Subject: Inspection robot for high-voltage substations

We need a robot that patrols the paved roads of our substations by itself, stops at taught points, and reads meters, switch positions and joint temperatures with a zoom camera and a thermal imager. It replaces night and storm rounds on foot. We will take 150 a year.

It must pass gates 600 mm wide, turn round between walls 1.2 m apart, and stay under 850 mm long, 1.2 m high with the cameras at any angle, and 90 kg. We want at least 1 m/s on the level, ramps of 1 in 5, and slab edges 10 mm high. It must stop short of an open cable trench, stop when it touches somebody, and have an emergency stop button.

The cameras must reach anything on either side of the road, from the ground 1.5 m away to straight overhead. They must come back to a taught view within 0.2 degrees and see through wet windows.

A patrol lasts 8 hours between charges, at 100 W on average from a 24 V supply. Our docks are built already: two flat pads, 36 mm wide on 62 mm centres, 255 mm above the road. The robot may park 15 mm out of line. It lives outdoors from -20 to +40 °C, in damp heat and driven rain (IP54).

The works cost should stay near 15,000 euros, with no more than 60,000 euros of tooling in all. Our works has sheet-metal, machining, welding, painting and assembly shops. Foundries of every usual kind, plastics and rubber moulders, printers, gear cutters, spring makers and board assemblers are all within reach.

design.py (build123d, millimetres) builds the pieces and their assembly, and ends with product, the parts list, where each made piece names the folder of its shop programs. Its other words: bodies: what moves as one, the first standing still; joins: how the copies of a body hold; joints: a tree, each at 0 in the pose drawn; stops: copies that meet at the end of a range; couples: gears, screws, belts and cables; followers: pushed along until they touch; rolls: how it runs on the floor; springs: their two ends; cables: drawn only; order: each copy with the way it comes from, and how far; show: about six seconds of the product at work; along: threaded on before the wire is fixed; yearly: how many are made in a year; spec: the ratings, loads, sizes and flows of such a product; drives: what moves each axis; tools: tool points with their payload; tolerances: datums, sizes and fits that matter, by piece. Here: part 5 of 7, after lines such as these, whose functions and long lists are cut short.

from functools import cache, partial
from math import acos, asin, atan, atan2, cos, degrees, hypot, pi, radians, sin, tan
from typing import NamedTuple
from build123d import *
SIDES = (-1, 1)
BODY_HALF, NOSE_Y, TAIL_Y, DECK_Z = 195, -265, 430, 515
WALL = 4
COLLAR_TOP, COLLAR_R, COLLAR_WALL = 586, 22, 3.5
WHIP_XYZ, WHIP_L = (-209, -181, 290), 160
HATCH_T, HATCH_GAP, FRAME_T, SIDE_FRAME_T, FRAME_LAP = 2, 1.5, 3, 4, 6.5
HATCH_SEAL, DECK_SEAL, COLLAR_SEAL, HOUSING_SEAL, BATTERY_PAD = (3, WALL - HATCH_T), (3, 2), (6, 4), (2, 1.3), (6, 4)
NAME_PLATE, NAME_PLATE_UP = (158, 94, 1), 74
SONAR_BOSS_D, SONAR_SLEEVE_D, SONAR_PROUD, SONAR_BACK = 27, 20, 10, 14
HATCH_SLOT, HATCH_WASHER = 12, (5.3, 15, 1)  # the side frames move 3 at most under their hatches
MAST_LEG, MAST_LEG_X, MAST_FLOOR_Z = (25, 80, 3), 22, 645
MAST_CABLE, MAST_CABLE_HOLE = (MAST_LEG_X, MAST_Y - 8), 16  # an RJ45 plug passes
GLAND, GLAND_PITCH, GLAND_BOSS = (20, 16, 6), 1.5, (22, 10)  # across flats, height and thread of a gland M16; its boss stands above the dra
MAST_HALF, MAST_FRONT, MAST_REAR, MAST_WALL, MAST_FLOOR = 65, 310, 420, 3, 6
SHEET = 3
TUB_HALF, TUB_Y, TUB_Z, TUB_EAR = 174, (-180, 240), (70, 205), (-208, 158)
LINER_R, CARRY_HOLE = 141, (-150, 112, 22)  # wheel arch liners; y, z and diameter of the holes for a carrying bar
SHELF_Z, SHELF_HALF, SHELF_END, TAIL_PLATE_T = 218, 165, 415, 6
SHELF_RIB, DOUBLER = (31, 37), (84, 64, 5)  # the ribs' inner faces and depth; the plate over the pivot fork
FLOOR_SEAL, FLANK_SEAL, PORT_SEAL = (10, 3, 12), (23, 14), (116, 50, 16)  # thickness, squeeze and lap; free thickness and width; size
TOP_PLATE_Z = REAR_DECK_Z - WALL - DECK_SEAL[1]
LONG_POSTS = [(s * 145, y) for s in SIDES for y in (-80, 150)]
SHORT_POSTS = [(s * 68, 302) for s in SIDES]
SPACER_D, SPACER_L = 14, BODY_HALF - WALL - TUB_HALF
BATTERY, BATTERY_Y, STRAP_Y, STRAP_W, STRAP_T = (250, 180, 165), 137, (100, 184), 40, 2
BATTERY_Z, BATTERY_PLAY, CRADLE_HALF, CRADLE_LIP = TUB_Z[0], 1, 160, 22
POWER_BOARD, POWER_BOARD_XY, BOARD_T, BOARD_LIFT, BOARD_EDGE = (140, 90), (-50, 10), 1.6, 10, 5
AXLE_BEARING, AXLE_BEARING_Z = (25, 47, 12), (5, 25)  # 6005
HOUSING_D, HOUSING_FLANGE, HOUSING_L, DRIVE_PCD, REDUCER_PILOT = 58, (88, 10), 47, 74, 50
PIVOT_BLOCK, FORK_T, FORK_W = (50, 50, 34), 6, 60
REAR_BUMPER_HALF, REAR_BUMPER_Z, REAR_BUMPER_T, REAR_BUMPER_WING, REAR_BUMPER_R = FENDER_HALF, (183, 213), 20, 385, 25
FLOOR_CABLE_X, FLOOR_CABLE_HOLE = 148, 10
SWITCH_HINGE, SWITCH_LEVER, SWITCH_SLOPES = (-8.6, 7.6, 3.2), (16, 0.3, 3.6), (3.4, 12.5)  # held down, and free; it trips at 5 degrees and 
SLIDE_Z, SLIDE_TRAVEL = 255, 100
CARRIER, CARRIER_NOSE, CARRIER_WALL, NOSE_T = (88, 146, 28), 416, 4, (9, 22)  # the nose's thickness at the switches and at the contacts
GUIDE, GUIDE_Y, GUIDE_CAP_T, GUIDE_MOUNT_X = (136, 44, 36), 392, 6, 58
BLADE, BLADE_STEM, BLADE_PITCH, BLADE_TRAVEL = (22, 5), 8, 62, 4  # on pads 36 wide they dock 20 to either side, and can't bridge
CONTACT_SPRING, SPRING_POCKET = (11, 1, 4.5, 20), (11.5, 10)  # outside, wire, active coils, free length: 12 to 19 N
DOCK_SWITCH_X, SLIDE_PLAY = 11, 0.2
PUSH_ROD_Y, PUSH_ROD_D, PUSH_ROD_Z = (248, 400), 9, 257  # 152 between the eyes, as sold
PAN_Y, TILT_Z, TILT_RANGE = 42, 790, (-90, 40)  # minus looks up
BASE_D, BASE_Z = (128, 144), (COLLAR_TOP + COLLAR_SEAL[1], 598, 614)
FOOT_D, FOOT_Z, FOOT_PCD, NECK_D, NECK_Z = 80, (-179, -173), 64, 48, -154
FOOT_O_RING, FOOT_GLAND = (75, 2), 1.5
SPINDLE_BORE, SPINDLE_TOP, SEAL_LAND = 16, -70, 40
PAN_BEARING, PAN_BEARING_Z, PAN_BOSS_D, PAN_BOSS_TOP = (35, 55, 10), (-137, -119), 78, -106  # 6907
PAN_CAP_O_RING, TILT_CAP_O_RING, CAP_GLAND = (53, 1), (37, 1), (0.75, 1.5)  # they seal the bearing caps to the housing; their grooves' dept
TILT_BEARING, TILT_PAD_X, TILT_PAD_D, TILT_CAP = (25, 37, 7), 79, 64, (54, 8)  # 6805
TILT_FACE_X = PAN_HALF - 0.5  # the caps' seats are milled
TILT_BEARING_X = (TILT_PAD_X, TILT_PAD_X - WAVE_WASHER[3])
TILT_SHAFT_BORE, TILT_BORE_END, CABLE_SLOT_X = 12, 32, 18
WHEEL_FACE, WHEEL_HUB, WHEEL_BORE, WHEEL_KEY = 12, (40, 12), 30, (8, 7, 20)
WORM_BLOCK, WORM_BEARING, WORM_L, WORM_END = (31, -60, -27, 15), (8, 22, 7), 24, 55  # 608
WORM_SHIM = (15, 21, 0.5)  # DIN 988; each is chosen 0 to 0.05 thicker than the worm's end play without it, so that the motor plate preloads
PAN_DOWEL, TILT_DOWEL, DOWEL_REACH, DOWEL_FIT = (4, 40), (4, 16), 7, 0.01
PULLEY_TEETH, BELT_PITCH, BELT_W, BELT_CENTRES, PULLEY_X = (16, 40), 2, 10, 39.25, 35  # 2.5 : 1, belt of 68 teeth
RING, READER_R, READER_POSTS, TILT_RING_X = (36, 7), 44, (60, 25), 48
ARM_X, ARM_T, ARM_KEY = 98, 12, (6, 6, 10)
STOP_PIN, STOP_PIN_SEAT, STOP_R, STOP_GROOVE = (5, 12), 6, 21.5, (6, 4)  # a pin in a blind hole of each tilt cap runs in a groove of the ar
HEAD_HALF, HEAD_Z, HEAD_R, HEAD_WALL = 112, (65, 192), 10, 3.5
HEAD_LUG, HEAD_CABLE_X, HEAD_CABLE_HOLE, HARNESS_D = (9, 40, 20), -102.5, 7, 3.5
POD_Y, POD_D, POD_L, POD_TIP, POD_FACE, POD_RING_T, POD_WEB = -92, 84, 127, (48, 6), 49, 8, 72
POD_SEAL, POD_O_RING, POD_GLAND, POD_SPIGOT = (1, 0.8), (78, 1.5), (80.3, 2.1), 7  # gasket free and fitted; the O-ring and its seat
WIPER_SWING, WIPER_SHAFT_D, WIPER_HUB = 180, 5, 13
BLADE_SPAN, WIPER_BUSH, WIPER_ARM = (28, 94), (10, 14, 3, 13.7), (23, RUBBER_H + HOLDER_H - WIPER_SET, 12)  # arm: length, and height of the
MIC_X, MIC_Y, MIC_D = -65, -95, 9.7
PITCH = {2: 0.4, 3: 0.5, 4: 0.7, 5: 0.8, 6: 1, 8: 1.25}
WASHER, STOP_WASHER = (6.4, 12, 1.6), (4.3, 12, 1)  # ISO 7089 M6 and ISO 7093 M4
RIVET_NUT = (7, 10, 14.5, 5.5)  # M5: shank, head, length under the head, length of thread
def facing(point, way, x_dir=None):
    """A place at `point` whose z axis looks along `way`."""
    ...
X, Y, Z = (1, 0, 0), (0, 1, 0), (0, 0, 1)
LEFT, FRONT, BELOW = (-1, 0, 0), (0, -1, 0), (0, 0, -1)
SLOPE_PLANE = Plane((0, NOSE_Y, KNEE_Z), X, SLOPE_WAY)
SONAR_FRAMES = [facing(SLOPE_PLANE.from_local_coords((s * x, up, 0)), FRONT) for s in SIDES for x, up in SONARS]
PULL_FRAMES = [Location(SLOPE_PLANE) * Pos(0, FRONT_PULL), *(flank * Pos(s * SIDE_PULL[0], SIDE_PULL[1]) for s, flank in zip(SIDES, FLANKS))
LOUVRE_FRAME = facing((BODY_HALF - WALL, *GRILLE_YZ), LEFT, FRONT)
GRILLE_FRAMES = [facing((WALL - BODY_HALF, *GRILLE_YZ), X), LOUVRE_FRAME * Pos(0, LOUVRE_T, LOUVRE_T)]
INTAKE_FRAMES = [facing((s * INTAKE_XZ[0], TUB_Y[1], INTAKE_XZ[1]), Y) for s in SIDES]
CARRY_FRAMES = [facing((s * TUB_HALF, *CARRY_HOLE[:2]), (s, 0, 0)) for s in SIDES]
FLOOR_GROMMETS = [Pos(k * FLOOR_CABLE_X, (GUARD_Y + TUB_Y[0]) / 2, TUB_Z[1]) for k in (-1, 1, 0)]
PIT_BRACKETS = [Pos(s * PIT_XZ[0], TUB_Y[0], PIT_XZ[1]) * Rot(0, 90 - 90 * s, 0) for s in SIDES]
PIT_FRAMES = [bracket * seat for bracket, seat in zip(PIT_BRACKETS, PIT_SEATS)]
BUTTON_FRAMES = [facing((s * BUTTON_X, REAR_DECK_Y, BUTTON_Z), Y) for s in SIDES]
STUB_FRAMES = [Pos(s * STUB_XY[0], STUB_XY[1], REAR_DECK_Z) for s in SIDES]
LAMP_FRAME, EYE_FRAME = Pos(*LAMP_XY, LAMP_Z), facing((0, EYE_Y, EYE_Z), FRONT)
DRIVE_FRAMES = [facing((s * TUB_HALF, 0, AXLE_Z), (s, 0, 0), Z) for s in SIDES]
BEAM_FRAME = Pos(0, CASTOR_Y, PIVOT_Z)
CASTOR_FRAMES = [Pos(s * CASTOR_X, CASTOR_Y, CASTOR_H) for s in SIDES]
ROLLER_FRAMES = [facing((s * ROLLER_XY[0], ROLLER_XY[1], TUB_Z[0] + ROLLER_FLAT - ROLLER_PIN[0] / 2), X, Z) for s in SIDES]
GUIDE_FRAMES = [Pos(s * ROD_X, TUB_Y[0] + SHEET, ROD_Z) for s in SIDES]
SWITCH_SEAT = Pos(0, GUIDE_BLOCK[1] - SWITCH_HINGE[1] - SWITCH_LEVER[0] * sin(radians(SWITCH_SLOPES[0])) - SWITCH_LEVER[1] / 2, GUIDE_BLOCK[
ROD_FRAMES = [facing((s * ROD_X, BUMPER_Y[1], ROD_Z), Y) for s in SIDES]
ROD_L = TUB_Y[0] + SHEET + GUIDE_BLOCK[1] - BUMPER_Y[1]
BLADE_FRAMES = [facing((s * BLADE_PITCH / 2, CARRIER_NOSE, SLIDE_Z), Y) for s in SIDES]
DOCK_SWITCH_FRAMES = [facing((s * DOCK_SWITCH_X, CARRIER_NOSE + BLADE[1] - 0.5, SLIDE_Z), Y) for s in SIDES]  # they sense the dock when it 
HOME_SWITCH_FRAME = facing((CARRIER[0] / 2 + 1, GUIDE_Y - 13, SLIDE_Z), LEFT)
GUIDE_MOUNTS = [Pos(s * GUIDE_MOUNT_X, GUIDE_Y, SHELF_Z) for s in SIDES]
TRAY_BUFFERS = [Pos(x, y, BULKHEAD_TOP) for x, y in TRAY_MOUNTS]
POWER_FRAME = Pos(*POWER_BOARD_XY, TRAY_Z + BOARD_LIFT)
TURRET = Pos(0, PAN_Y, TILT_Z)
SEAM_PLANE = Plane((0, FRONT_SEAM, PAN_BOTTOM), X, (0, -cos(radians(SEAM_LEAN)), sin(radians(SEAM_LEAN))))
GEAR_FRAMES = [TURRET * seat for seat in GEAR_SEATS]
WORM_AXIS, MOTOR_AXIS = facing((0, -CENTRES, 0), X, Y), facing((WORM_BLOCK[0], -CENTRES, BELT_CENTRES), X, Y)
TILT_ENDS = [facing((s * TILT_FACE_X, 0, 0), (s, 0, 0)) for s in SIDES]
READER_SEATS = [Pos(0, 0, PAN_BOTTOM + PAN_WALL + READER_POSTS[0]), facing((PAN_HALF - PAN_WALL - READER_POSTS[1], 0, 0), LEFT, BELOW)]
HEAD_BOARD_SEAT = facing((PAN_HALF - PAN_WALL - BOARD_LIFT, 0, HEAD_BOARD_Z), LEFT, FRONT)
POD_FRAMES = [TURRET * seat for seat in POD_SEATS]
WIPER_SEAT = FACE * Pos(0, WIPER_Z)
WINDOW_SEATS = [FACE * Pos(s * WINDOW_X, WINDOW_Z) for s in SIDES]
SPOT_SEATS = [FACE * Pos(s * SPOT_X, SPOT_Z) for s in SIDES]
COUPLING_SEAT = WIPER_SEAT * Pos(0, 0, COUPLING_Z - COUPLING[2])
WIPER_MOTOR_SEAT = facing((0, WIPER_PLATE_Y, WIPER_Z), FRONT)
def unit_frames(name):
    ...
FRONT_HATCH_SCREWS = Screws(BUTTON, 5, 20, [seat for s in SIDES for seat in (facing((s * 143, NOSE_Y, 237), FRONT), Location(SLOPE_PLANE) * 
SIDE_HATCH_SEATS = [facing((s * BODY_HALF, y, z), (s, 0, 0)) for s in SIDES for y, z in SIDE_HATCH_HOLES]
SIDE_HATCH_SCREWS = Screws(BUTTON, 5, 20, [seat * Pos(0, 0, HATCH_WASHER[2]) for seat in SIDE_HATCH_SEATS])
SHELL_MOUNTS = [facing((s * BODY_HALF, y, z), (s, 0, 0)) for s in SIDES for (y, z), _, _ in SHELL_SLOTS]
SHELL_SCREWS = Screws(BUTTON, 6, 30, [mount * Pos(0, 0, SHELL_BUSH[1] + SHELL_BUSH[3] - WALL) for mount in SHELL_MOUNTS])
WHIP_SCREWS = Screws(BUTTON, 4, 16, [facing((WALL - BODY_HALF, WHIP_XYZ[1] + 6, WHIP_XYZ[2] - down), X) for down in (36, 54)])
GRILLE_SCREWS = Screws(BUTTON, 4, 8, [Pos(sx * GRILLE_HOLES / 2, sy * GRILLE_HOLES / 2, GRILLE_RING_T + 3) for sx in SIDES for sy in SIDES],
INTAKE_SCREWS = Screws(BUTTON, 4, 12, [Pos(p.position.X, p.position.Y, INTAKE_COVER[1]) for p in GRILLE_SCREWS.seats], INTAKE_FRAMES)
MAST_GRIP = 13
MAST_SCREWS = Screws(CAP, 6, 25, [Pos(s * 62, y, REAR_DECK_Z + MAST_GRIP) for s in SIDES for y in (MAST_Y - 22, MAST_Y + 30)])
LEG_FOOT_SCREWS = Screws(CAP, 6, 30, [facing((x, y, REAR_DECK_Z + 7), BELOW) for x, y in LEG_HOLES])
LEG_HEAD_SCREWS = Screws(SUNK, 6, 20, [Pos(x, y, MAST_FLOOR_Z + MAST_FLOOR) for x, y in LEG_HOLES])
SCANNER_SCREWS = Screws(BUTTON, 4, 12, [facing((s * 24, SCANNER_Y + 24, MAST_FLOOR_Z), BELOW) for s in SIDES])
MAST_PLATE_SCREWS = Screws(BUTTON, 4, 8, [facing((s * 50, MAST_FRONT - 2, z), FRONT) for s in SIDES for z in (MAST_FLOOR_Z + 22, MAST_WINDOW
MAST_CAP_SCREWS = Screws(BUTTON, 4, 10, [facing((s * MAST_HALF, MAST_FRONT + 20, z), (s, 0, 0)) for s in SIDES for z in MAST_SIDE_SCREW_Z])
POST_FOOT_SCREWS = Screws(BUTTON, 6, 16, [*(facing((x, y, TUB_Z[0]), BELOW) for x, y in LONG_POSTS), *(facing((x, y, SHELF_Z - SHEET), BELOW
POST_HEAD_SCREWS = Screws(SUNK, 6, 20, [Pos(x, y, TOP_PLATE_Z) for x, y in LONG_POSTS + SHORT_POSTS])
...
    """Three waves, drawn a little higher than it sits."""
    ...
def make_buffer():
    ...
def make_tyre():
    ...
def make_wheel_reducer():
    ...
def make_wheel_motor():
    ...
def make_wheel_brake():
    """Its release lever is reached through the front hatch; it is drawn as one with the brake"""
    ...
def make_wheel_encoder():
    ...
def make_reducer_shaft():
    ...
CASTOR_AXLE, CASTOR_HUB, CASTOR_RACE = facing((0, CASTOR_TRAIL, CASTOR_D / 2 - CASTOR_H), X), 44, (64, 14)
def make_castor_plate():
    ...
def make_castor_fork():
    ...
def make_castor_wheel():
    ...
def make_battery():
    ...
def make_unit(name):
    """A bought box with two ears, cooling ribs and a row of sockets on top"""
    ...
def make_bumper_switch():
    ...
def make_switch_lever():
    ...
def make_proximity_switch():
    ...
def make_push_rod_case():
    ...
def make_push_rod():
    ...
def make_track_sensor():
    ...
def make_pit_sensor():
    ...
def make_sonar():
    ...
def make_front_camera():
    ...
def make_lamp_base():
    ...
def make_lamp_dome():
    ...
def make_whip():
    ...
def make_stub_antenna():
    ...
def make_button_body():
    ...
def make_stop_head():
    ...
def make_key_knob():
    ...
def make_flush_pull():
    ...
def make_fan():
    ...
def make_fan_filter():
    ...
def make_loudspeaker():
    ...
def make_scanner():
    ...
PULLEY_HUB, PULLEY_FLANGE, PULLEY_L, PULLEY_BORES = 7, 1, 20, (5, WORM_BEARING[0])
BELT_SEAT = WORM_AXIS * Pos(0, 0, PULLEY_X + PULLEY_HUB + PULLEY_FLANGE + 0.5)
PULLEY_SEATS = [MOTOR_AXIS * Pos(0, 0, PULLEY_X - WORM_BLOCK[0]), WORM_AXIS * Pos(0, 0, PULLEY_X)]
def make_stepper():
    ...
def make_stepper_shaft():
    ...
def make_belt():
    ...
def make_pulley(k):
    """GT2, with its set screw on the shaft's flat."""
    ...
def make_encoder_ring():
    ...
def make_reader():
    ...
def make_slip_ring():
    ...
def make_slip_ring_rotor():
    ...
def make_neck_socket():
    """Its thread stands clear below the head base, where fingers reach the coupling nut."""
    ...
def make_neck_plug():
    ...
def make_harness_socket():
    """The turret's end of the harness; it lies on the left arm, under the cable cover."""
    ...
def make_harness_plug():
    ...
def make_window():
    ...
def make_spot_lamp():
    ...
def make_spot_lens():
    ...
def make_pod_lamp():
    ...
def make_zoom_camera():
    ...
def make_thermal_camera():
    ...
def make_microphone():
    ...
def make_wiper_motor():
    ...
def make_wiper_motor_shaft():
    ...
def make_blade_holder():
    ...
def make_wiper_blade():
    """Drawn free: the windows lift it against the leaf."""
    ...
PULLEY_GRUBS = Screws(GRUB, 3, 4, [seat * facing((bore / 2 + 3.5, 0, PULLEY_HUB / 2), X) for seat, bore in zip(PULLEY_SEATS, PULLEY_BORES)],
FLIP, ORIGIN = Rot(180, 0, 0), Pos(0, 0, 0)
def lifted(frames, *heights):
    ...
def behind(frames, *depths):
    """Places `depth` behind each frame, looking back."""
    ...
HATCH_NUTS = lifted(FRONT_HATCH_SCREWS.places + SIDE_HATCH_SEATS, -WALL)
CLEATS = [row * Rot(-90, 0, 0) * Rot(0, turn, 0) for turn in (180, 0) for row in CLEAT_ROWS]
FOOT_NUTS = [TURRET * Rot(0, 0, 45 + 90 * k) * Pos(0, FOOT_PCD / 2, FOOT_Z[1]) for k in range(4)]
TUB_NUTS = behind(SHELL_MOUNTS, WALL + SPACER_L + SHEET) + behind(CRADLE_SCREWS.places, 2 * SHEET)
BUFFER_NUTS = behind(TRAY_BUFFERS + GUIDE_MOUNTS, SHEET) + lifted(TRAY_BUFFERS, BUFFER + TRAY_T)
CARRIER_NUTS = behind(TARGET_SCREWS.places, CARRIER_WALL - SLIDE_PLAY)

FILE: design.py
SWITCH_NUTS = [facing((GUIDE[0] / 2, HOME_SWITCH_FRAME.position.Y, SLIDE_Z), X), *(facing((s * DOCK_SWITCH_X, CARRIER_NOSE, SLIDE_Z), Y) for s in SIDES)]
LUG_FRAMES = [facing((s * BLADE_PITCH / 2, CARRIER_NOSE - NOSE_T[1] - STOP_WASHER[2], SLIDE_Z), FRONT, Z) for s in SIDES]
SWITCH_LEVERS = [frame * SWITCH_SEAT * Pos(SWITCH_HINGE) * Rot(0, 0, SWITCH_SLOPES[0]) for frame in GUIDE_FRAMES]
SONAR_FACES = lifted(SONAR_FRAMES, SONAR_PROUD)
PANEL_NUTS = behind(SONAR_FRAMES, SONAR_BACK) + behind([EYE_FRAME, LAMP_FRAME, *STUB_FRAMES], WALL)
SPACERS = behind(SHELL_MOUNTS, WALL) + behind(REAR_BUMPER_SCREWS.places, REAR_BUMPER_T)
AXLE_BEARINGS = lifted(DRIVE_FRAMES, *AXLE_BEARING_Z)
PIVOT_BUSHES = [BEAM_FRAME * facing((0, s * PIVOT_BLOCK[1] / 2, 0), (0, s, 0)) for s in SIDES]
PAN_BEARINGS = lifted([TURRET], *PAN_BEARING_Z)
TILT_FRAMES = [TURRET * end for end in TILT_ENDS]
TILT_BEARINGS = [frame * Pos(0, 0, x - TILT_FACE_X) for frame, x in zip(TILT_FRAMES, TILT_BEARING_X)]
TILT_FRAME = TURRET * TILT_AXIS
WORM_FRAMES = [frame * WORM_AXIS for frame in GEAR_FRAMES]
MOTOR_FRAMES = [frame * MOTOR_AXIS for frame in GEAR_FRAMES]
WORM_BEARINGS = lifted(WORM_FRAMES, *WORM_BEARING_X)
WIPER_FRAME, WIPER_MOTOR_FRAME = TURRET * WIPER_SEAT, TURRET * WIPER_MOTOR_SEAT
HEAD_GROMMETS = [TURRET * Pos(HEAD_CABLE_X, 0, HEAD_Z[0]), *(frame * POD_CABLE * Pos(0, 0, POD_SEAL[1]) for frame in POD_FRAMES)]
SPOT_FRAMES = [TURRET * seat for seat in SPOT_SEATS]
MAST_GLANDS = [Pos(*MAST_CABLE, MAST_FLOOR_Z + MAST_FLOOR + GLAND_BOSS[1]), Pos(*MAST_CABLE, POST_TOP) * FLIP]

if __name__ == "__main__":
    assembly = Compound(children=[
        ORIGIN * make_tub(),  # Tub-1
        ORIGIN * make_front_bulkhead(),  # Front bulkhead-1
        ORIGIN * make_rear_bulkhead(),  # Rear bulkhead-1
        ORIGIN * make_tail_shelf(),  # Tail shelf-1
        ORIGIN * make_tail_plate(),  # Tail plate-1
        *[Pos(s * (SHELF_RIB[0] + SHEET / 2), 0, 0) * make_shelf_rib() for s in SIDES],  # Shelf rib
        ORIGIN * make_shelf_doubler(),  # Shelf doubler-1
        ORIGIN * make_nose_floor(),  # Nose floor-1
        *[place * make_bung(FLOOR_CABLE_HOLE, 3) for place in FLOOR_GROMMETS],  # Floor grommet
        ORIGIN * make_nose_seal(),  # Nose seal-1
        *[on_flank(s, WALL + (SPACER_L - FLANK_SEAL[0]) / 2, FLANK_SEAL[0]) * make_flank_seal() for s in SIDES],  # Flank seal
        ORIGIN * make_tail_seal(),  # Tail seal-1
        facing((0, (GUIDE_Y + GUIDE[1] / 2 + TAIL_Y - WALL - PORT_SEAL[2]) / 2, SLIDE_Z), Y) * make_port_seal(),  # Port seal-1
        *[place * make_bung(CARRY_HOLE[2]) for place in CARRY_FRAMES],  # Tub plug
        *[place * make_intake_mat() for place in INTAKE_FRAMES],  # Intake mat
        *[place * make_intake_cover() for place in INTAKE_FRAMES],  # Intake cover
        ORIGIN * make_battery_cradle(),  # Battery cradle-1
        Pos(0, BATTERY_Y, BATTERY_Z) * make_battery(),  # Battery-1
        *[place * make_battery_strap() for place in STRAP_FRAMES],  # Battery strap
        *[place * make_battery_pad() for place in lifted(STRAP_FRAMES, STRAP_HALF[0][1] - BATTERY_PAD[0])],  # Battery pad
        *[place * make_clinch_nut(6) for place in TUB_NUTS],  # Tub nut
        *[Pos(x, y, TUB_Z[0] + SHEET) * make_long_post() for x, y in LONG_POSTS],  # Long post
        *[Pos(x, y, SHELF_Z) * make_short_post() for x, y in SHORT_POSTS],  # Short post
        ORIGIN * make_top_plate(),  # Top plate-1
        Pos(0, 0, TOP_PLATE_Z) * make_deck_gasket(),  # Deck gasket-1
        *[place * make_mast_sleeve() for place in behind(MAST_SCREWS.places, MAST_GRIP)],  # Mast sleeve
        COLUMN_FRAME * make_column(),  # Column-1
        Pos(0, PAN_Y, 0) * make_head_base(),  # Head base-1
        *[place * make_spacer() for place in SPACERS],  # Spacer
        *[place * make_buffer() for place in TRAY_BUFFERS + GUIDE_MOUNTS],  # Rubber buffer
        *[place * make_lock_nut(4) for place in BUFFER_NUTS],  # Buffer nut
        ORIGIN * make_electronics_tray(),  # Electronics tray-1
        *[place * make_unit("Wheel driver") for place in unit_frames("Wheel driver")],  # Wheel driver
        *[place * make_unit("Motion controller") for place in unit_frames("Motion controller")],  # Motion controller
        *[place * make_unit("Drive contactor") for place in unit_frames("Drive contactor")],  # Drive contactor
        *[place * make_unit("Safety relay") for place in unit_frames("Safety relay")],  # Safety relay
        *[place * make_unit("Inertial unit") for place in unit_frames("Inertial unit")],  # Inertial unit
        *[place * make_unit("Wireless bridge") for place in unit_frames("Wireless bridge")],  # Wireless bridge
        *[place * make_unit("Network switch") for place in unit_frames("Network switch")],  # Network switch
        *[place * make_unit("Computer") for place in unit_frames("Computer")],  # Computer
        POWER_FRAME * make_power_board(),  # Power board-1
        *[place * make_standoff(BOARD_LIFT) for place in POWER_FEET + [TURRET * foot for foot in HEAD_BOARD_FEET]],  # Board standoff
        *[place * make_drive_housing() for place in DRIVE_FRAMES],  # Drive housing
        *[place * make_bearing_ring(AXLE_BEARING, False) for place in AXLE_BEARINGS],  # Axle bearing outer ring
        *[place * make_bearing_ring(AXLE_BEARING, True) for place in AXLE_BEARINGS],  # Axle bearing inner ring
        *[place * make_inner_axle_spacer() for place in lifted(DRIVE_FRAMES, AXLE_BEARING_Z[1] - BEARING_GAP)],  # Inner axle spacer
        *[place * make_outer_axle_spacer() for place in lifted(DRIVE_FRAMES, AXLE_BEARING_Z[1] - BEARING_GAP)],  # Outer axle spacer

        *[place * make_circlip(HOUSING_GROOVE[0], -4.4, -6.4, 1.75) for place in lifted(DRIVE_FRAMES, BEARING_END)],  # Housing circlip
        *[place * make_seal(AXLE_SEAL) for place in behind(DRIVE_FRAMES, -HOUSING_L)],  # Axle seal
        *[place * make_axle() for place in DRIVE_FRAMES],  # Axle
        *[place * make_circlip(AXLE_GROOVE[0], 3, 4.4, 1.2) for place in behind(DRIVE_FRAMES, -AXLE_BEARING_Z[0])],  # Axle circlip
        *[place * make_wheel_reducer() for place in DRIVE_FRAMES],  # Wheel reducer
        *[place * make_wheel_motor() for place in DRIVE_FRAMES],  # Wheel motor
        *[place * make_wheel_brake() for place in DRIVE_FRAMES],  # Wheel brake
        *[place * make_wheel_encoder() for place in DRIVE_FRAMES],  # Wheel encoder
        *[place * make_reducer_shaft() for place in DRIVE_FRAMES],  # Reducer shaft
        *[place * make_rim() for place in DRIVE_FRAMES],  # Rim
        *[place * make_tyre() for place in DRIVE_FRAMES],  # Tyre
        *[place * make_hub_cap() for place in DRIVE_FRAMES],  # Hub cap
        *[place * make_o_ring(HUB_O_RING[0] + 0.3, HUB_O_RING[1]) for place in lifted(DRIVE_FRAMES, sum(CAP_GROOVE[1:]) / 2)],  # Hub O-ring
        BEAM_FRAME * make_rear_beam(),  # Rear beam-1
        BEAM_FRAME * make_pivot_block(),  # Pivot block-1
        BEAM_FRAME * make_pivot_fork(),  # Pivot fork-1
        BEAM_FRAME * PIVOT_AXIS * make_pivot_pin(),  # Pivot pin-1
        BEAM_FRAME * PIVOT_AXIS * Pos(0, 0, FORK_HALF + 0.2) * make_circlip(PIN_GROOVE[0], 1.8, 3.3, 1),  # Pivot circlip-1
        *[place * make_pivot_bush() for place in PIVOT_BUSHES],  # Pivot bush
        *[place * make_castor_plate() for place in CASTOR_FRAMES],  # Castor plate
        *[place * make_castor_fork() for place in CASTOR_FRAMES],  # Castor fork
        *[place * CASTOR_AXLE * make_castor_wheel() for place in CASTOR_FRAMES],  # Castor wheel
        *[place * make_roller_pin() for place in ROLLER_FRAMES],  # Roller pin
        *[place * make_nose_roller() for place in ROLLER_FRAMES],  # Nose roller
        ORIGIN * make_bumper_cover(),  # Bumper cover-1
        ORIGIN * make_bumper_bar(),  # Bumper bar-1
        *[place * make_washer() for place in behind(BUMPER_SCREWS.places, 0)],  # Bumper washer
        *[place * make_bumper_rod() for place in ROD_FRAMES],  # Bumper rod
        *[place * make_bumper_spring() for place in ROD_FRAMES],  # Bumper spring
        *[place * make_stop_disc() for place in lifted(ROD_FRAMES, ROD_L)],  # Stop disc
        *[place * make_bumper_guide() for place in GUIDE_FRAMES],  # Bumper guide
        *[place * SWITCH_SEAT * make_bumper_switch() for place in GUIDE_FRAMES],  # Bumper switch
        *[place * make_switch_lever() for place in SWITCH_LEVERS],  # Switch lever
        ORIGIN * make_rear_bumper(),  # Rear bumper-1
        ORIGIN * make_sensor_guard(),  # Sensor guard-1
        ORIGIN * make_track_sensor(),  # Ground sensor-1
        *[place * make_pit_bracket() for place in PIT_BRACKETS],  # Pit bracket
        *[place * make_pit_sensor() for place in PIT_FRAMES],  # Pit sensor
        ORIGIN * make_slide_guide(),  # Slide guide-1
        ORIGIN * make_guide_cap(),  # Guide cap-1
        ORIGIN * make_contact_carrier(),  # Contact carrier-1
        *[place * make_contact_blade() for place in BLADE_FRAMES],  # Contact blade
        *[place * make_contact_spring() for place in lifted(BLADE_FRAMES, -SPRING_POCKET[1])],  # Contact spring
        *[place * make_washer(STOP_WASHER) for place in behind(BLADE_FRAMES, NOSE_T[1])],  # Contact washer
        *[place * make_ring_terminal() for place in LUG_FRAMES],  # Ring terminal
        *[place * make_lock_nut(3) for place in CARRIER_NUTS],  # Carrier nut
        *[place * make_proximity_switch() for place in [*DOCK_SWITCH_FRAMES, HOME_SWITCH_FRAME]],  # Proximity switch
        *[place * make_nut(8, 13, 4) for place in SWITCH_NUTS],  # Switch nut
        Pos(0, PUSH_ROD_Y[0], SHELF_Z) * make_anchor_post(),  # Anchor post-1
        ORIGIN * make_push_rod_case(),  # Push rod case-1
        ORIGIN * make_push_rod(),  # Push rod-1
        ORIGIN * make_shell(),  # Shell-1
        *[place * make_shell_bush() for place in lifted(SHELL_MOUNTS, -WALL)],  # Shell bush
        ORIGIN * make_front_hatch(),  # Front hatch-1
        Location(SLOPE_PLANE) * Pos(0, NAME_PLATE_UP) * make_name_plate(),  # Name plate-1
        ORIGIN * make_front_frame(),  # Front frame-1
        *[place * make_frame_cleat() for place in CLEATS],  # Frame cleat
        ORIGIN * make_front_gasket(),  # Front gasket-1
        *[on_flank(s, 0, HATCH_T) * make_side_hatch() for s in SIDES],  # Side hatch
        *[on_flank(s, WALL, SIDE_FRAME_T) * make_side_frame() for s in SIDES],  # Side frame
        *[on_flank(s, WALL - HATCH_SEAL[0], HATCH_SEAL[0]) * make_side_gasket() for s in SIDES],  # Side gasket
        *[place * make_washer(HATCH_WASHER) for place in SIDE_HATCH_SEATS],  # Hatch washer
        *[place * make_clinch_nut(5) for place in BULKHEAD_NUTS],  # Clinch nut
        *[place * make_rivet_nut() for place in HATCH_NUTS],  # Rivet nut
        *[place * make_flush_pull() for place in PULL_FRAMES],  # Flush pull
        *[place * make_sonar_boss() for place in SONAR_FRAMES],  # Sonar boss
        *[place * make_sonar() for place in SONAR_FACES],  # Ultrasonic sensor
        *[place * make_ring_nut(16, 20, 3) for place in PANEL_NUTS],  # Panel nut
        EYE_FRAME * make_front_camera(),  # Front camera-1
        LAMP_FRAME * make_lamp_base(),  # Status lamp base-1
        LAMP_FRAME * make_lamp_dome(),  # Status lamp dome-1
        *[place * make_stub_antenna() for place in STUB_FRAMES],  # Stub antenna
        ORIGIN * make_whip_bracket(),  # Whip bracket-1
        Pos(WHIP_XYZ) * make_whip(),  # Whip antenna-1
        BUTTON_FRAMES[0] * make_button_body(),  # Stop button body-1
        BUTTON_FRAMES[0] * make_stop_head(),  # Stop button head-1
        BUTTON_FRAMES[1] * make_button_body(),  # Key switch body-1
        BUTTON_FRAMES[1] * make_key_knob(),  # Key switch key-1
        *[place * make_ring_nut(22, 28, 3.5) for place in behind(BUTTON_FRAMES, WALL)],  # Button nut
        *[place * make_grille_ring() for place in GRILLE_FRAMES],  # Grille ring
        GRILLE_FRAMES[0] * make_loudspeaker(),  # Loudspeaker-1
        GRILLE_FRAMES[1] * make_fan(),  # Fan-1
        GRILLE_FRAMES[1] * make_fan_filter(),  # Filter mat-1
        LOUVRE_FRAME * make_louvre(),  # Louvre-1
        BAND_FRAME * make_red_band(),  # Red band-1
        ORIGIN * make_collar(),  # Collar-1
        Pos(0, PAN_Y, (COLLAR_TOP + BASE_Z[0] - COLLAR_SEAL[0]) / 2) * make_collar_gasket(),  # Collar gasket-1
        ORIGIN * make_mast_foot(),  # Mast foot-1
        *[place * make_mast_leg() for place in LEG_FRAMES],  # Mast leg
        ORIGIN * make_mast_head(),  # Mast head-1
        *[place * make_mast_gland() for place in MAST_GLANDS],  # Mast gland
        ORIGIN * make_mast_cap(),  # Mast cap-1
        ORIGIN * make_mast_plate(),  # Mast plate-1
        ORIGIN * make_scanner(),  # Laser scanner-1
        TURRET * make_spindle(),  # Spindle-1
        TURRET * Pos(0, 0, FOOT_Z[0] + FOOT_GLAND / 2) * make_o_ring(*FOOT_O_RING),  # Foot O-ring-1
        *[place * make_nut(8, 13, 6.8) for place in FOOT_NUTS],  # Foot nut
        TURRET * Pos(0, 0, FOOT_Z[0]) * make_neck_socket(),  # Neck socket-1
        TURRET * Pos(0, 0, FOOT_Z[0]) * make_neck_plug(),  # Neck plug-1
        TURRET * make_dust_ring(),  # Dust ring-1
        TURRET * make_pan_cap(),  # Pan cap-1
        TURRET * Pos(0, 0, PAN_O_RING_Z) * make_o_ring(PAN_CAP_O_RING[0] + 0.25, PAN_CAP_O_RING[1]),  # Pan cap O-ring-1
        TURRET * Pos(0, 0, PAN_SEAL_Z) * make_seal(PAN_SEAL),  # Pan seal-1
        *[place * make_bearing_ring(PAN_BEARING, False) for place in PAN_BEARINGS],  # Pan bearing outer ring
        *[place * make_bearing_ring(PAN_BEARING, True) for place in PAN_BEARINGS],  # Pan bearing inner ring
        TURRET * Pos(0, 0, PAN_BEARING_Z[1] - PAN_GAP) * make_inner_pan_spacer(),  # Inner pan spacer-1
        TURRET * Pos(0, 0, PAN_BEARING_Z[1] - PAN_GAP) * make_outer_pan_spacer(),  # Outer pan spacer-1
        TURRET * Pos(0, 0, NUT_Z) * make_ring_nut(WHEEL_BORE, 45, 7),  # Spindle nut-1
        TURRET * Pos(0, 0, SPINDLE_TOP) * make_slip_ring(),  # Slip ring body-1
        TURRET * Pos(0, 0, SPINDLE_TOP) * make_slip_ring_rotor(),  # Slip ring rotor-1
        TURRET * make_pan_housing(),  # Pan housing-1
        TURRET * make_pan_front_cover(),  # Pan front cover-1
        TURRET * make_pan_rear_cover(),  # Pan rear cover-1
        TURRET * Location(SEAM_PLANE) * make_pan_front_gasket(),  # Pan front gasket-1
        TURRET * Location(REAR_PLANE) * make_pan_rear_gasket(),  # Pan rear gasket-1
        *[TURRET * seat * make_worm_wheel() for seat in WHEEL_SEATS],  # Worm wheel
        *[place * make_key(WHEEL_KEY) for place in (TURRET * PAN_KEY_SEAT, TILT_FRAME * TILT_KEY_SEAT)],  # Wheel key
        *[place * make_worm_block() for place in GEAR_FRAMES],  # Worm block
        *[TURRET * seat * make_dowel(*PAN_DOWEL) for seat in DOWEL_SEATS[0]],  # Pan dowel
        *[TURRET * seat * make_dowel(*TILT_DOWEL) for seat in DOWEL_SEATS[1]],  # Tilt dowel
        *[place * make_worm() for place in WORM_FRAMES],  # Worm
        *[place * make_bearing_ring(WORM_BEARING, False) for place in WORM_BEARINGS],  # Worm bearing outer ring
        *[place * make_bearing_ring(WORM_BEARING, True) for place in WORM_BEARINGS],  # Worm bearing inner ring
        *[place * make_washer(WORM_SHIM) for place in lifted(WORM_FRAMES, WORM_BLOCK[0] - WORM_SHIM[2])],  # Worm shim
        *[place * make_motor_plate() for place in GEAR_FRAMES],  # Motor plate
        *[place * make_stepper() for place in MOTOR_FRAMES],  # Stepper motor
        *[place * make_stepper_shaft() for place in MOTOR_FRAMES],  # Stepper shaft
        *[place * PULLEY_SEATS[0] * make_pulley(0) for place in GEAR_FRAMES],  # Motor pulley
        *[place * PULLEY_SEATS[1] * make_pulley(1) for place in GEAR_FRAMES],  # Worm pulley
        *[place * BELT_SEAT * make_belt() for place in GEAR_FRAMES],  # Timing belt
        *[place * make_encoder_ring() for place in lifted([TURRET], RING_Z) + lifted([TILT_FRAME], TILT_RING_X)],  # Encoder ring
        *[TURRET * seat * make_reader() for seat in READER_SEATS],  # Encoder reader
        *[TURRET * foot * make_standoff(READER_POSTS[0]) for foot in READER_FEET[:2]],  # Pan reader standoff
        *[TURRET * foot * make_standoff(READER_POSTS[1]) for foot in READER_FEET[2:]],  # Tilt reader standoff
        TURRET * HEAD_BOARD_SEAT * make_head_board(),  # Pan-tilt board-1
        TILT_FRAME * make_tilt_shaft(),  # Tilt shaft-1
        TILT_FRAME * Pos(0, 0, -ARM_X) * make_grommet(TILT_SHAFT_BORE, HARNESS_D, 8),  # Shaft grommet-1
        TILT_FRAME * Pos(0, 0, TILT_RING_X + RING[1]) * make_tilt_sleeve(),  # Tilt sleeve-1
        *[place * make_bearing_ring(TILT_BEARING, False) for place in TILT_BEARINGS],  # Tilt bearing outer ring
        *[place * make_bearing_ring(TILT_BEARING, True) for place in TILT_BEARINGS],  # Tilt bearing inner ring
        *[place * make_tilt_cap() for place in TILT_FRAMES],  # Tilt cap
        *[place * Pos(-STOP_R, 0, TILT_CAP[1] - STOP_PIN_SEAT) * make_dowel(*STOP_PIN) for place in TILT_FRAMES],  # Stop pin
        *[place * make_o_ring(*TILT_CAP_O_RING) for place in lifted(TILT_FRAMES, CAP_GLAND[0] / 2)],  # Tilt cap O-ring
        TILT_BEARINGS[1] * Pos(0, 0, TILT_BEARING[2]) * make_wave_washer(),  # Wave washer-1
        *[place * make_seal(TILT_SEAL) for place in behind(TILT_FRAMES, -TILT_SEAL[2])],  # Tilt seal
        *[TILT_FRAME * seat * make_key(ARM_KEY) for seat in ARM_KEY_SEATS],  # Arm key
        TURRET * make_left_arm(),  # Left arm-1
        TURRET * make_right_arm(),  # Right arm-1
        TURRET * make_cable_cover(),  # Cable cover-1
        TURRET * make_cover_gasket(),  # Cover gasket-1
        TURRET * make_arm_grommet(),  # Arm grommet-1
        TURRET * Pos(-SHAFT_END, 0, 0) * make_harness_socket(),  # Harness socket-1
        TURRET * Pos(-SHAFT_END, 0, 0) * make_harness_plug(),  # Harness plug-1
        TURRET * make_arm_cap(),  # Arm cap-1
        TURRET * make_head_housing(),  # Head housing-1
        *[place * make_grommet(HEAD_CABLE_HOLE, HARNESS_D, HEAD_WALL) for place in HEAD_GROMMETS],  # Head grommet
        TURRET * make_bezel(),  # Bezel-1
        TURRET * make_head_cover(),  # Head cover-1
        TURRET * Location(HEAD_FRONT_PLANE) * make_bezel_gasket(),  # Bezel gasket-1
        TURRET * Location(HEAD_REAR_PLANE) * make_head_gasket(),  # Head gasket-1
        TURRET * make_sunshield(),  # Sunshield-1
        WIPER_FRAME * make_faceplate(),  # Faceplate-1
        TURRET * WINDOW_SEATS[0] * make_window(),  # Glass window-1
        TURRET * WINDOW_SEATS[1] * make_window(),  # Germanium window-1
        *[place * make_spot_lamp() for place in SPOT_FRAMES],  # Spot lamp
        *[place * make_spot_lens() for place in SPOT_FRAMES],  # Spot lamp lens
        *[place * make_pod() for place in POD_FRAMES],  # Pod
        *[place * make_pod_ring() for place in POD_FRAMES],  # Pod ring
        *[place * make_o_ring(*POD_O_RING) for place in lifted(POD_FRAMES, -POD_RING_T - POD_GLAND[1] / 2)],  # Pod O-ring
        *[place * POD_WEB_SEAT * make_pod_gasket() for place in POD_FRAMES],  # Pod gasket
        *[place * make_pod_lamp() for place in POD_FRAMES],  # Pod lamp
        TURRET * make_camera_sled(),  # Camera sled-1
        TURRET * make_zoom_camera(),  # Zoom camera-1
        TURRET * make_thermal_camera(),  # Thermal camera-1
        *[place * make_unit("Video encoder") for place in unit_frames("Video encoder")],  # Video encoder
        *[place * make_unit("Head heater") for place in unit_frames("Head heater")],  # Head heater
        TURRET * Pos(MIC_X, MIC_Y, HEAD_Z[0]) * make_microphone(),  # Microphone-1
        TURRET * make_wiper_plate(),  # Wiper plate-1
        WIPER_MOTOR_FRAME * make_wiper_motor(),  # Wiper motor-1
        WIPER_MOTOR_FRAME * make_wiper_motor_shaft(),  # Wiper motor shaft-1
        TURRET * COUPLING_SEAT * make_wiper_coupling(),  # Wiper coupling-1
        WIPER_FRAME * make_wiper_shaft(),  # Wiper shaft-1
        WIPER_FRAME * make_wiper_bush(),  # Wiper bush-1
        WIPER_FRAME * Pos(0, 0, WIPER_BUSH[2] - 1) * make_o_ring(WIPER_SHAFT_D, 1.5),  # Wiper O-ring-1
        WIPER_FRAME * make_wiper_arm(),  # Wiper arm-1
        WIPER_FRAME * make_wiper_leaf(),  # Wiper leaf-1
        WIPER_FRAME * Pos(0, 0, WIPER_ARM[2]) * make_dome_nut(),  # Wiper nut-1
        WIPER_FRAME * make_blade_holder(),  # Blade holder-1
        WIPER_FRAME * make_wiper_blade(),  # Wiper blade-1
        *[place * make_screw(FRONT_HATCH_SCREWS) for place in FRONT_HATCH_SCREWS.places],  # Front hatch screw
        *[place * make_screw(SIDE_HATCH_SCREWS) for place in SIDE_HATCH_SCREWS.places],  # Side hatch screw
        *[place * make_screw(SHELL_SCREWS) for place in SHELL_SCREWS.places],  # Shell screw
        *[place * make_screw(WHIP_SCREWS) for place in WHIP_SCREWS.places],  # Whip screw
        *[place * make_screw(GRILLE_SCREWS) for place in GRILLE_SCREWS.places],  # Grille screw
        *[place * make_screw(INTAKE_SCREWS) for place in INTAKE_SCREWS.places],  # Intake screw
        *[place * make_screw(MAST_SCREWS) for place in MAST_SCREWS.places],  # Mast screw
        *[place * make_screw(LEG_FOOT_SCREWS) for place in LEG_FOOT_SCREWS.places],  # Leg foot screw
        *[place * make_screw(LEG_HEAD_SCREWS) for place in LEG_HEAD_SCREWS.places],  # Leg head screw
        *[place * make_screw(SCANNER_SCREWS) for place in SCANNER_SCREWS.places],  # Scanner screw
        *[place * make_screw(MAST_PLATE_SCREWS) for place in MAST_PLATE_SCREWS.places],  # Mast plate screw
        *[place * make_screw(MAST_CAP_SCREWS) for place in MAST_CAP_SCREWS.places],  # Mast cap screw
        *[place * make_screw(POST_FOOT_SCREWS) for place in POST_FOOT_SCREWS.places],  # Post foot screw
        *[place * make_screw(POST_HEAD_SCREWS) for place in POST_HEAD_SCREWS.places],  # Post head screw

        *[place * make_screw(COLUMN_SCREWS) for place in COLUMN_SCREWS.places],  # Column screw
        *[place * make_screw(BASE_SCREWS) for place in BASE_SCREWS.places],  # Base screw
        *[place * make_screw(CRADLE_SCREWS) for place in CRADLE_SCREWS.places],  # Cradle screw
        *[place * make_screw(UNIT_SCREWS) for place in UNIT_SCREWS.places],  # Unit screw
        *[place * make_screw(POWER_SCREWS) for place in POWER_SCREWS.places],  # Power board screw
        *[place * make_screw(POWER_FOOT_SCREWS) for place in POWER_FOOT_SCREWS.places],  # Power foot screw
        *[place * make_screw(DRIVE_SCREWS) for place in DRIVE_SCREWS.places],  # Drive screw
        *[place * make_screw(WHEEL_SCREWS) for place in WHEEL_SCREWS.places],  # Wheel screw
        *[place * make_screw(CASTOR_SCREWS) for place in CASTOR_SCREWS.places],  # Castor screw
        *[place * make_screw(BEAM_SCREWS) for place in BEAM_SCREWS.places],  # Beam screw
        *[place * make_screw(FORK_SCREWS) for place in FORK_SCREWS.places],  # Fork screw
        *[place * make_screw(ROLLER_SCREWS) for place in ROLLER_SCREWS.places],  # Roller screw
        *[place * make_screw(ROD_SCREWS) for place in ROD_SCREWS.places],  # Rod screw
        *[place * make_screw(BUMPER_SCREWS) for place in BUMPER_SCREWS.places],  # Bumper screw
        *[place * make_screw(DISC_SCREWS) for place in DISC_SCREWS.places],  # Disc screw
        *[place * make_screw(GUIDE_SCREWS) for place in GUIDE_SCREWS.places],  # Guide screw
        *[place * make_screw(SWITCH_SCREWS) for place in SWITCH_SCREWS.places],  # Switch screw
        *[place * make_screw(REAR_BUMPER_SCREWS) for place in REAR_BUMPER_SCREWS.places],  # Rear bumper screw
        *[place * make_screw(GUARD_SCREWS) for place in GUARD_SCREWS.places],  # Guard screw
        *[place * make_screw(TRACK_SCREWS) for place in TRACK_SCREWS.places],  # Ground sensor screw
        *[place * make_screw(FLOOR_SCREWS) for place in FLOOR_SCREWS.places],  # Floor screw
        *[place * make_screw(PIT_BRACKET_SCREWS) for place in PIT_BRACKET_SCREWS.places],  # Pit bracket screw
        *[place * make_screw(PIT_SCREWS) for place in PIT_SCREWS.places],  # Pit sensor screw
        *[place * make_screw(SLIDE_SCREWS) for place in SLIDE_SCREWS.places],  # Slide screw
        *[place * make_screw(BLADE_SCREWS) for place in BLADE_SCREWS.places],  # Blade screw
        *[place * make_screw(TARGET_SCREWS) for place in TARGET_SCREWS.places],  # Target screw
        *[place * make_screw(EYE_SCREWS) for place in EYE_SCREWS.places],  # Eye screw
        *[place * make_screw(ANCHOR_SCREWS) for place in ANCHOR_SCREWS.places],  # Anchor screw
        *[place * make_screw(FOOT_BOLTS) for place in FOOT_BOLTS.places],  # Foot bolt
        *[place * make_screw(PAN_CAP_SCREWS) for place in PAN_CAP_SCREWS.places],  # Pan cap screw
        *[place * make_screw(TILT_CAP_SCREWS) for place in TILT_CAP_SCREWS.places],  # Tilt cap screw
        *[place * make_screw(PAN_BLOCK_SCREWS) for place in PAN_BLOCK_SCREWS.places],  # Pan block screw
        *[place * make_screw(TILT_BLOCK_SCREWS) for place in TILT_BLOCK_SCREWS.places],  # Tilt block screw
        *[place * make_screw(PLATE_SCREWS) for place in PLATE_SCREWS.places],  # Plate screw
        *[place * make_screw(STEPPER_SCREWS) for place in STEPPER_SCREWS.places],  # Stepper screw
        *[place * make_screw(READER_SCREWS) for place in READER_SCREWS.places],  # Reader screw
        *[place * make_screw(HEAD_BOARD_SCREWS) for place in HEAD_BOARD_SCREWS.places],  # Head board screw
        *[place * make_screw(STANDOFF_SCREWS) for place in STANDOFF_SCREWS.places],  # Standoff screw
        *[place * make_screw(FRONT_COVER_SCREWS) for place in FRONT_COVER_SCREWS.places],  # Front cover screw
        *[place * make_screw(REAR_COVER_SCREWS) for place in REAR_COVER_SCREWS.places],  # Rear cover screw
        *[place * make_screw(HUB_GRUBS) for place in HUB_GRUBS.places],  # Hub grub
        *[place * make_screw(ARM_GRUBS) for place in ARM_GRUBS.places],  # Arm grub
        *[place * make_screw(ARM_SCREWS) for place in ARM_SCREWS.places],  # Arm screw
        *[place * make_screw(CABLE_COVER_SCREWS) for place in CABLE_COVER_SCREWS.places],  # Cable cover screw
        *[place * make_screw(ARM_CAP_SCREWS) for place in ARM_CAP_SCREWS.places],  # Arm cap screw
        *[place * make_screw(BEZEL_SCREWS) for place in BEZEL_SCREWS.places],  # Bezel screw
        *[place * make_screw(HEAD_COVER_SCREWS) for place in HEAD_COVER_SCREWS.places],  # Head cover screw
        *[place * make_screw(SHIELD_SCREWS) for place in SHIELD_SCREWS.places],  # Shield screw
        *[place * make_screw(POD_SCREWS) for place in POD_SCREWS.places],  # Pod screw
        *[place * make_screw(POD_TIP_SCREWS) for place in POD_TIP_SCREWS.places],  # Pod tip screw
        *[place * make_screw(SLED_SCREWS) for place in SLED_SCREWS.places],  # Sled screw
        *[place * make_screw(CAMERA_SCREWS) for place in CAMERA_SCREWS.places],  # Camera screw
        *[place * make_screw(HEAD_UNIT_SCREWS) for place in HEAD_UNIT_SCREWS.places],  # Head unit screw
        *[place * make_screw(WIPER_PLATE_SCREWS) for place in WIPER_PLATE_SCREWS.places],  # Wiper plate screw
        *[place * make_screw(WIPER_MOTOR_SCREWS) for place in WIPER_MOTOR_SCREWS.places],  # Wiper motor screw
        *[place * make_screw(COUPLING_GRUBS) for place in COUPLING_GRUBS.places],  # Coupling grub
        *[place * make_screw(WIPER_GRUBS) for place in WIPER_GRUBS.places],  # Wiper grub
        *[place * make_screw(WIPER_LEAF_SCREWS) for place in WIPER_LEAF_SCREWS.places],  # Wiper leaf screw
        *[place * make_screw(WIPER_BLADE_SCREWS) for place in WIPER_BLADE_SCREWS.places],  # Wiper blade screw
        *[place * make_screw(PULLEY_GRUBS) for place in PULLEY_GRUBS.places],  # Pulley grub
    ])  # fmt: skip

# ---------------------------------------------------------------- the product
SCREWS = {
    "Front hatch screw": FRONT_HATCH_SCREWS,
    "Side hatch screw": SIDE_HATCH_SCREWS,
    "Shell screw": SHELL_SCREWS,
    "Whip screw": WHIP_SCREWS,
    "Grille screw": GRILLE_SCREWS,
    "Intake screw": INTAKE_SCREWS,
    "Mast screw": MAST_SCREWS,
    "Leg foot screw": LEG_FOOT_SCREWS,
    "Leg head screw": LEG_HEAD_SCREWS,
    "Scanner screw": SCANNER_SCREWS,
    "Mast plate screw": MAST_PLATE_SCREWS,
    "Mast cap screw": MAST_CAP_SCREWS,
    "Post foot screw": POST_FOOT_SCREWS,
    "Post head screw": POST_HEAD_SCREWS,
    "Column screw": COLUMN_SCREWS,
    "Base screw": BASE_SCREWS,
    "Cradle screw": CRADLE_SCREWS,
    "Unit screw": UNIT_SCREWS,
    "Power board screw": POWER_SCREWS,
    "Power foot screw": POWER_FOOT_SCREWS,
    "Drive screw": DRIVE_SCREWS,
    "Wheel screw": WHEEL_SCREWS,
    "Castor screw": CASTOR_SCREWS,
    "Beam screw": BEAM_SCREWS,
    "Fork screw": FORK_SCREWS,
    "Roller screw": ROLLER_SCREWS,
    "Rod screw": ROD_SCREWS,
    "Bumper screw": BUMPER_SCREWS,
    "Disc screw": DISC_SCREWS,
    "Guide screw": GUIDE_SCREWS,
    "Switch screw": SWITCH_SCREWS,
    "Rear bumper screw": REAR_BUMPER_SCREWS,
    "Guard screw": GUARD_SCREWS,
    "Ground sensor screw": TRACK_SCREWS,
    "Floor screw": FLOOR_SCREWS,
    "Pit bracket screw": PIT_BRACKET_SCREWS,
    "Pit sensor screw": PIT_SCREWS,
    "Slide screw": SLIDE_SCREWS,
    "Blade screw": BLADE_SCREWS,
    "Target screw": TARGET_SCREWS,
    "Eye screw": EYE_SCREWS,
    "Anchor screw": ANCHOR_SCREWS,
    "Foot bolt": FOOT_BOLTS,
    "Pan cap screw": PAN_CAP_SCREWS,
    "Tilt cap screw": TILT_CAP_SCREWS,
    "Pan block screw": PAN_BLOCK_SCREWS,
    "Tilt block screw": TILT_BLOCK_SCREWS,
    "Plate screw": PLATE_SCREWS,
    "Stepper screw": STEPPER_SCREWS,
    "Reader screw": READER_SCREWS,
    "Head board screw": HEAD_BOARD_SCREWS,
    "Standoff screw": STANDOFF_SCREWS,
    "Front cover screw": FRONT_COVER_SCREWS,
    "Rear cover screw": REAR_COVER_SCREWS,
    "Hub grub": HUB_GRUBS,
    "Arm grub": ARM_GRUBS,
    "Arm screw": ARM_SCREWS,
    "Cable cover screw": CABLE_COVER_SCREWS,
    "Arm cap screw": ARM_CAP_SCREWS,
    "Bezel screw": BEZEL_SCREWS,
    "Head cover screw": HEAD_COVER_SCREWS,
    "Shield screw": SHIELD_SCREWS,
    "Pod screw": POD_SCREWS,
    "Pod tip screw": POD_TIP_SCREWS,
    "Sled screw": SLED_SCREWS,
    "Camera screw": CAMERA_SCREWS,
    "Head unit screw": HEAD_UNIT_SCREWS,
    "Wiper plate screw": WIPER_PLATE_SCREWS,
    "Wiper motor screw": WIPER_MOTOR_SCREWS,
    "Coupling grub": COUPLING_GRUBS,
    "Wiper grub": WIPER_GRUBS,
    "Wiper leaf screw": WIPER_LEAF_SCREWS,
    "Wiper blade screw": WIPER_BLADE_SCREWS,
    "Pulley grub": PULLEY_GRUBS,
}
STEEL, ALUMINIUM, SHEET_ALU, CAST_ALU = "structural steel S355", "aluminium 6061-T6", "aluminium 5052-H32", "aluminium A356"
ACETAL, FOAM = "acetal (POM)", "foam"  # closed-cell EPDM, self-adhesive on one side
WHITE, BLACK = "white paint", "black paint"


def made(material, finish, *names):
    return {name: {"folder": name.lower().replace(" ", "_").replace("-", "_"), "material": material, "finish": finish} for name in names}


def bought(what, material, finish, grams, *threads, **words):
    return {"bought": what, "material": material, "finish": finish, "grams": grams, **({"threads": list(threads)} if threads else {}), **words}


def xyz(place, z=0):
    return [round(v, 3) for v in (place * Pos(0, 0, z)).position]


def way(place, sign=1):
    return [round(sign * v, 4) + 0 for v in place.z_axis.direction]


def thread(male, d, pitch, z0, z1, place=ORIGIN):
    return {"male": male, "d": d, "pitch": pitch, "from": xyz(place, z0), "to": xyz(place, z1)}


def tapped(screws, grip, depth, seats=slice(None)):
    return [thread(False, screws.d, PITCH[screws.d], -grip, -grip - depth, seat) for seat in screws.seats[seats]]


def standoff(length, grams):
    return bought(f"brass spacer pillar M3, {length} long, tapped through", "brass", "brass", grams, thread(False, 3, 0.5, 0, length))


def pulley(k, grams):
    what = f"timing pulley GT2, {PULLEY_TEETH[k]} teeth, {BELT_W} mm belt, bore {PULLEY_BORES[k]}"
    return bought(what, "aluminium 6061", "aluminium", grams, thread(False, 3, 0.5, PULLEY_BORES[k] / 2, PULLEY_BORES[k] / 2 + 5, facing((0, 0, PULLEY_HUB / 2), X)))


WHEEL_UNIT = "brushless servo motor 24 V 200 W with planetary reducer 30 : 1, spring brake set to 0.38 N m with latching hand release, and encoder"
CASTOR = "outdoor swivel castor with sealed bearings, black rubber wheel 125, plate 100 x 85, 100 kg"
PUSH_ROD = "linear actuator 24 V, 100 mm stroke, 100 N, 15 mm/s, with end switches"
STEPPER_MOTOR = "hybrid stepper motor NEMA 17, 48 long, 24 V 1.5 A, 0.55 N m, with socket"
WIPER_MOTOR = "reversing gear motor 25 mm, 12 V 3 W, 30 rpm, 0.4 N m, with an angle sensor on its output"
SLIP_RING_UNIT = "capsule slip ring 16 mm, 6 ways of 5 A and Ethernet"
NECK_CONNECTOR = "M23 hybrid, IP67, 4 power ways of 16 A, 4 signal ways and a screened Ethernet insert"
BUMPER_SWITCH, WIPER_BLADE = "sealed lever microswitch 20 x 10, 24 V 2 A, IP67", "wiper blade 66 mm in its holder"
STATUS_LAMP, SPOT_LAMP = "LED dome status lamp 12 V 2 W, M16", "LED spot lamp 12 V 2 W, 36 mm"
STOP_BUTTON, KEY_SWITCH = "mushroom emergency stop switch 22 mm, 2 NC, 24 V 6 A", "main key switch 22 mm, off, on and sprung reset, 24 V 10 A"

PIECES = {
    **made(STEEL, BLACK, "Tub", "Front bulkhead", "Rear bulkhead", "Tail shelf", "Tail plate", "Shelf rib", "Shelf doubler", "Battery cradle", "Battery strap"),
    **made("mild steel S235", "zinc steel", "Pivot fork", "Stop disc", "Rear beam", "Rear bumper"),
    **made("steel C45", "blackened steel", "Axle", "Inner axle spacer", "Outer axle spacer", "Inner pan spacer", "Outer pan spacer", "Tilt sleeve"),
    **made("alloy steel 42CrMo4", "ground steel", "Worm"),
    **made("stainless steel 303", "stainless steel", "Pivot pin", "Roller pin", "Bumper rod", "Spindle", "Tilt shaft", "Wiper shaft", "Wiper coupling", "Shell bush"),
    **made("spring steel", "zinc steel", "Bumper spring"),
    **made("stainless steel 304", "stainless steel", "Contact spring", "Wiper leaf"),
    **made("brass C360", "nickel", "Wiper bush"),
    **made("copper", "silver", "Contact blade"),
    **made(ALUMINIUM, "aluminium", "Long post", "Short post", "Top plate", "Column", "Spacer", "Mast sleeve", "Drive housing", "Hub cap", "Pivot block", "Bumper bar", "Guide cap", "Anchor post"),
    **made(ALUMINIUM, "aluminium", "Pan cap", "Worm block", "Motor plate", "Camera sled", "Wiper plate", "Wiper arm"),
    **made(ALUMINIUM, WHITE, "Head base", "Mast foot", "Mast leg", "Mast plate", "Tilt cap", "Left arm", "Right arm", "Cable cover", "Arm cap", "Pod ring", "Whip bracket"),
    **made(ALUMINIUM, "#151a2b paint", "Faceplate"),
    **made(SHEET_ALU, "aluminium", "Electronics tray", "Front frame", "Grille ring", "Nose floor", "Pit bracket"),
    **made(SHEET_ALU, WHITE, "Front hatch", "Side hatch", "Name plate", "Sensor guard"),
    **made(CAST_ALU, "aluminium", "Rim"),
    **made(CAST_ALU, WHITE, "Mast head", "Mast cap", "Pan housing", "Pan front cover", "Pan rear cover", "Head housing", "Bezel", "Head cover", "Sunshield", "Pod"),
    **made("PA6", WHITE, "Shell"),
    **made("PA6", "white plastic", "Frame cleat", "Side frame"),
    **made("ABS", WHITE, "Collar", "Bumper cover"),
    **made("ASA", "white plastic", "Sonar boss"),
    **made("ASA", "black plastic", "Louvre"),
    **made("PETG", "#b3202c plastic", "Red band"),
    **made(ACETAL, "black plastic", "Bumper guide", "Slide guide", "Contact carrier"),
    **made(FOAM, "black rubber", "Battery pad", "Front gasket", "Side gasket", "Deck gasket", "Collar gasket", "Pan front gasket", "Pan rear gasket", "Bezel gasket", "Head gasket"),
    **made(FOAM, "black rubber", "Nose seal", "Flank seal", "Tail seal", "Port seal"),
    **made("rubber", "black rubber", "Pod gasket"),
    **made("rubber EPDM", "black rubber", "Cover gasket"),
    **made("FR4", "green", "Power board", "Pan-tilt board"),
    **{name: {"bought": f"{s.standard} M{s.d}x{s.length}"} for name, s in SCREWS.items()},
    **{f"{name} bearing {ring} ring": {"bought": f"BEARING {number}"} for name, number in (("Axle", 6005), ("Tilt", 6805), ("Worm", 608)) for ring in ("outer", "inner")},
    "Pan bearing outer ring": bought("ball bearing 6907-2RS, 35 x 55 x 10", "bearing steel", "ground steel", 50),
    "Pan bearing inner ring": bought("ball bearing 6907-2RS, 35 x 55 x 10", "bearing steel", "ground steel", 28),
    "Clinch nut": {"bought": "CLINCH M5"},
    "Tub nut": {"bought": "CLINCH M6"},
    "Buffer nut": {"bought": "ISO10511 M4"},
    "Carrier nut": {"bought": "ISO10511 M3"},
    "Rivet nut": bought("blind rivet nut M5 with a spacer head of 2, for walls of 3 to 5.5", "steel", "zinc steel", 2.8, thread(False, 5, 0.8, RIVET_NUT[3] - RIVET_NUT[2], -RIVET_NUT[2])),
    "Switch nut": {"bought": "ISO4035 M8x1"},
    "Contact washer": bought("large washer ISO 7093 M4, tinned brass", "brass", "tin-plated steel", 0.8),
    "Ring terminal": bought("angled ring terminal M4 for 1.5 mm2, tinned copper", "copper", "tin-plated steel", 1),
    "Bumper washer": {"bought": "ISO7089 M6"},
    "Hatch washer": bought("captive large washer ISO 7093 M5, white acetal", "acetal", "white plastic", 0.2),
    "Mast gland": bought("split cable gland M16 x 1.5, IP68, with a sealing ring and a two-hole insert for 5 and 3 mm", "pa6", "black plastic", 7, thread(True, MAST_CABLE_HOLE, GLAND_PITCH, 0, -GLAND[2])),
    "Floor grommet": bought("slit rubber grommet for a 10 mm hole and a 3 mm cable", "rubber", "black rubber", 1),
    "Tub plug": bought("rubber blanking plug for a 22 mm hole", "rubber", "black rubber", 4),
    "Head grommet": bought("rubber sleeve grommet for a 7 mm hole and a 3.5 mm cable", "rubber", "black rubber", 0.1),
    "Shaft grommet": bought("slit rubber sleeve grommet for a 12 mm hole and a 3.5 mm cable", "rubber", "black rubber", 1),
    "Arm grommet": bought("square slit cable grommet 12 x 10 x 8 for a 3.5 mm cable, EPDM, IP66", "rubber", "black rubber", 1.1),
    "Wiper O-ring": {"bought": "ORING 5x1.5"},
    **{f"{name} O-ring": {"bought": f"ORING {bore}x{cord}"} for name, (bore, cord) in (("Hub", HUB_O_RING), ("Foot", FOOT_O_RING), ("Pod", POD_O_RING), ("Pan cap", PAN_CAP_O_RING), ("Tilt cap", TILT_CAP_O_RING))},
    **{name: {"bought": f"ISO2338 {d}x{length}"} for name, (d, length) in (("Pan dowel", PAN_DOWEL), ("Tilt dowel", TILT_DOWEL), ("Stop pin", STOP_PIN))},
    "Foot nut": {"bought": "ISO4032 M8"},
    "Wiper nut": {"bought": "DIN1587 M4"},
    "Wave washer": bought("wave spring washer for a bearing of 37, 36.6 x 33 x 0.4, 3.5 high free, 100 N", "spring steel", "blackened spring steel", 0.6, flexible=True),
    "Worm shim": bought("shim ring 15 x 21 x 0.5, steel, DIN 988", "steel strip, cold rolled", "steel", 0.7),
    "Housing circlip": bought("retaining clip DIN 472 for a bore of 47", "spring steel", "blackened spring steel", 6.5, flexible=True),
    "Axle circlip": bought("retaining clip DIN 471 for a shaft of 25", "spring steel", "blackened spring steel", 1.8, flexible=True),
    "Pivot circlip": bought("retaining clip DIN 471 for a shaft of 12", "spring steel", "blackened spring steel", 0.5, flexible=True),
    "Pivot bush": bought("flanged composite bush 12 x 14 x 12, flange 20", "steel with bronze and PTFE lining", "tin-plated steel", 4.9),
    "Axle seal": bought("rotary shaft seal 30 x 47 x 7, type A, nbr", "rubber", "black rubber", 16),
    "Pan seal": bought("rotary shaft seal 40 x 50 x 5, type A, nbr", "rubber", "black rubber", 6),
    "Tilt seal": bought("rotary shaft seal 25 x 33 x 6, type A, nbr", "rubber", "black rubber", 4),
    "Dust ring": bought("V-ring dust seal for shaft 40, long body, nbr", "rubber", "black rubber", 7),
    "Wheel key": bought("parallel key DIN6885 A 8 x 7 x 20, steel C45", "steel C45", "bright steel", 8),
    "Arm key": bought("parallel key DIN6885 A 6 x 6 x 10, steel C45", "steel C45", "bright steel", 2.5),
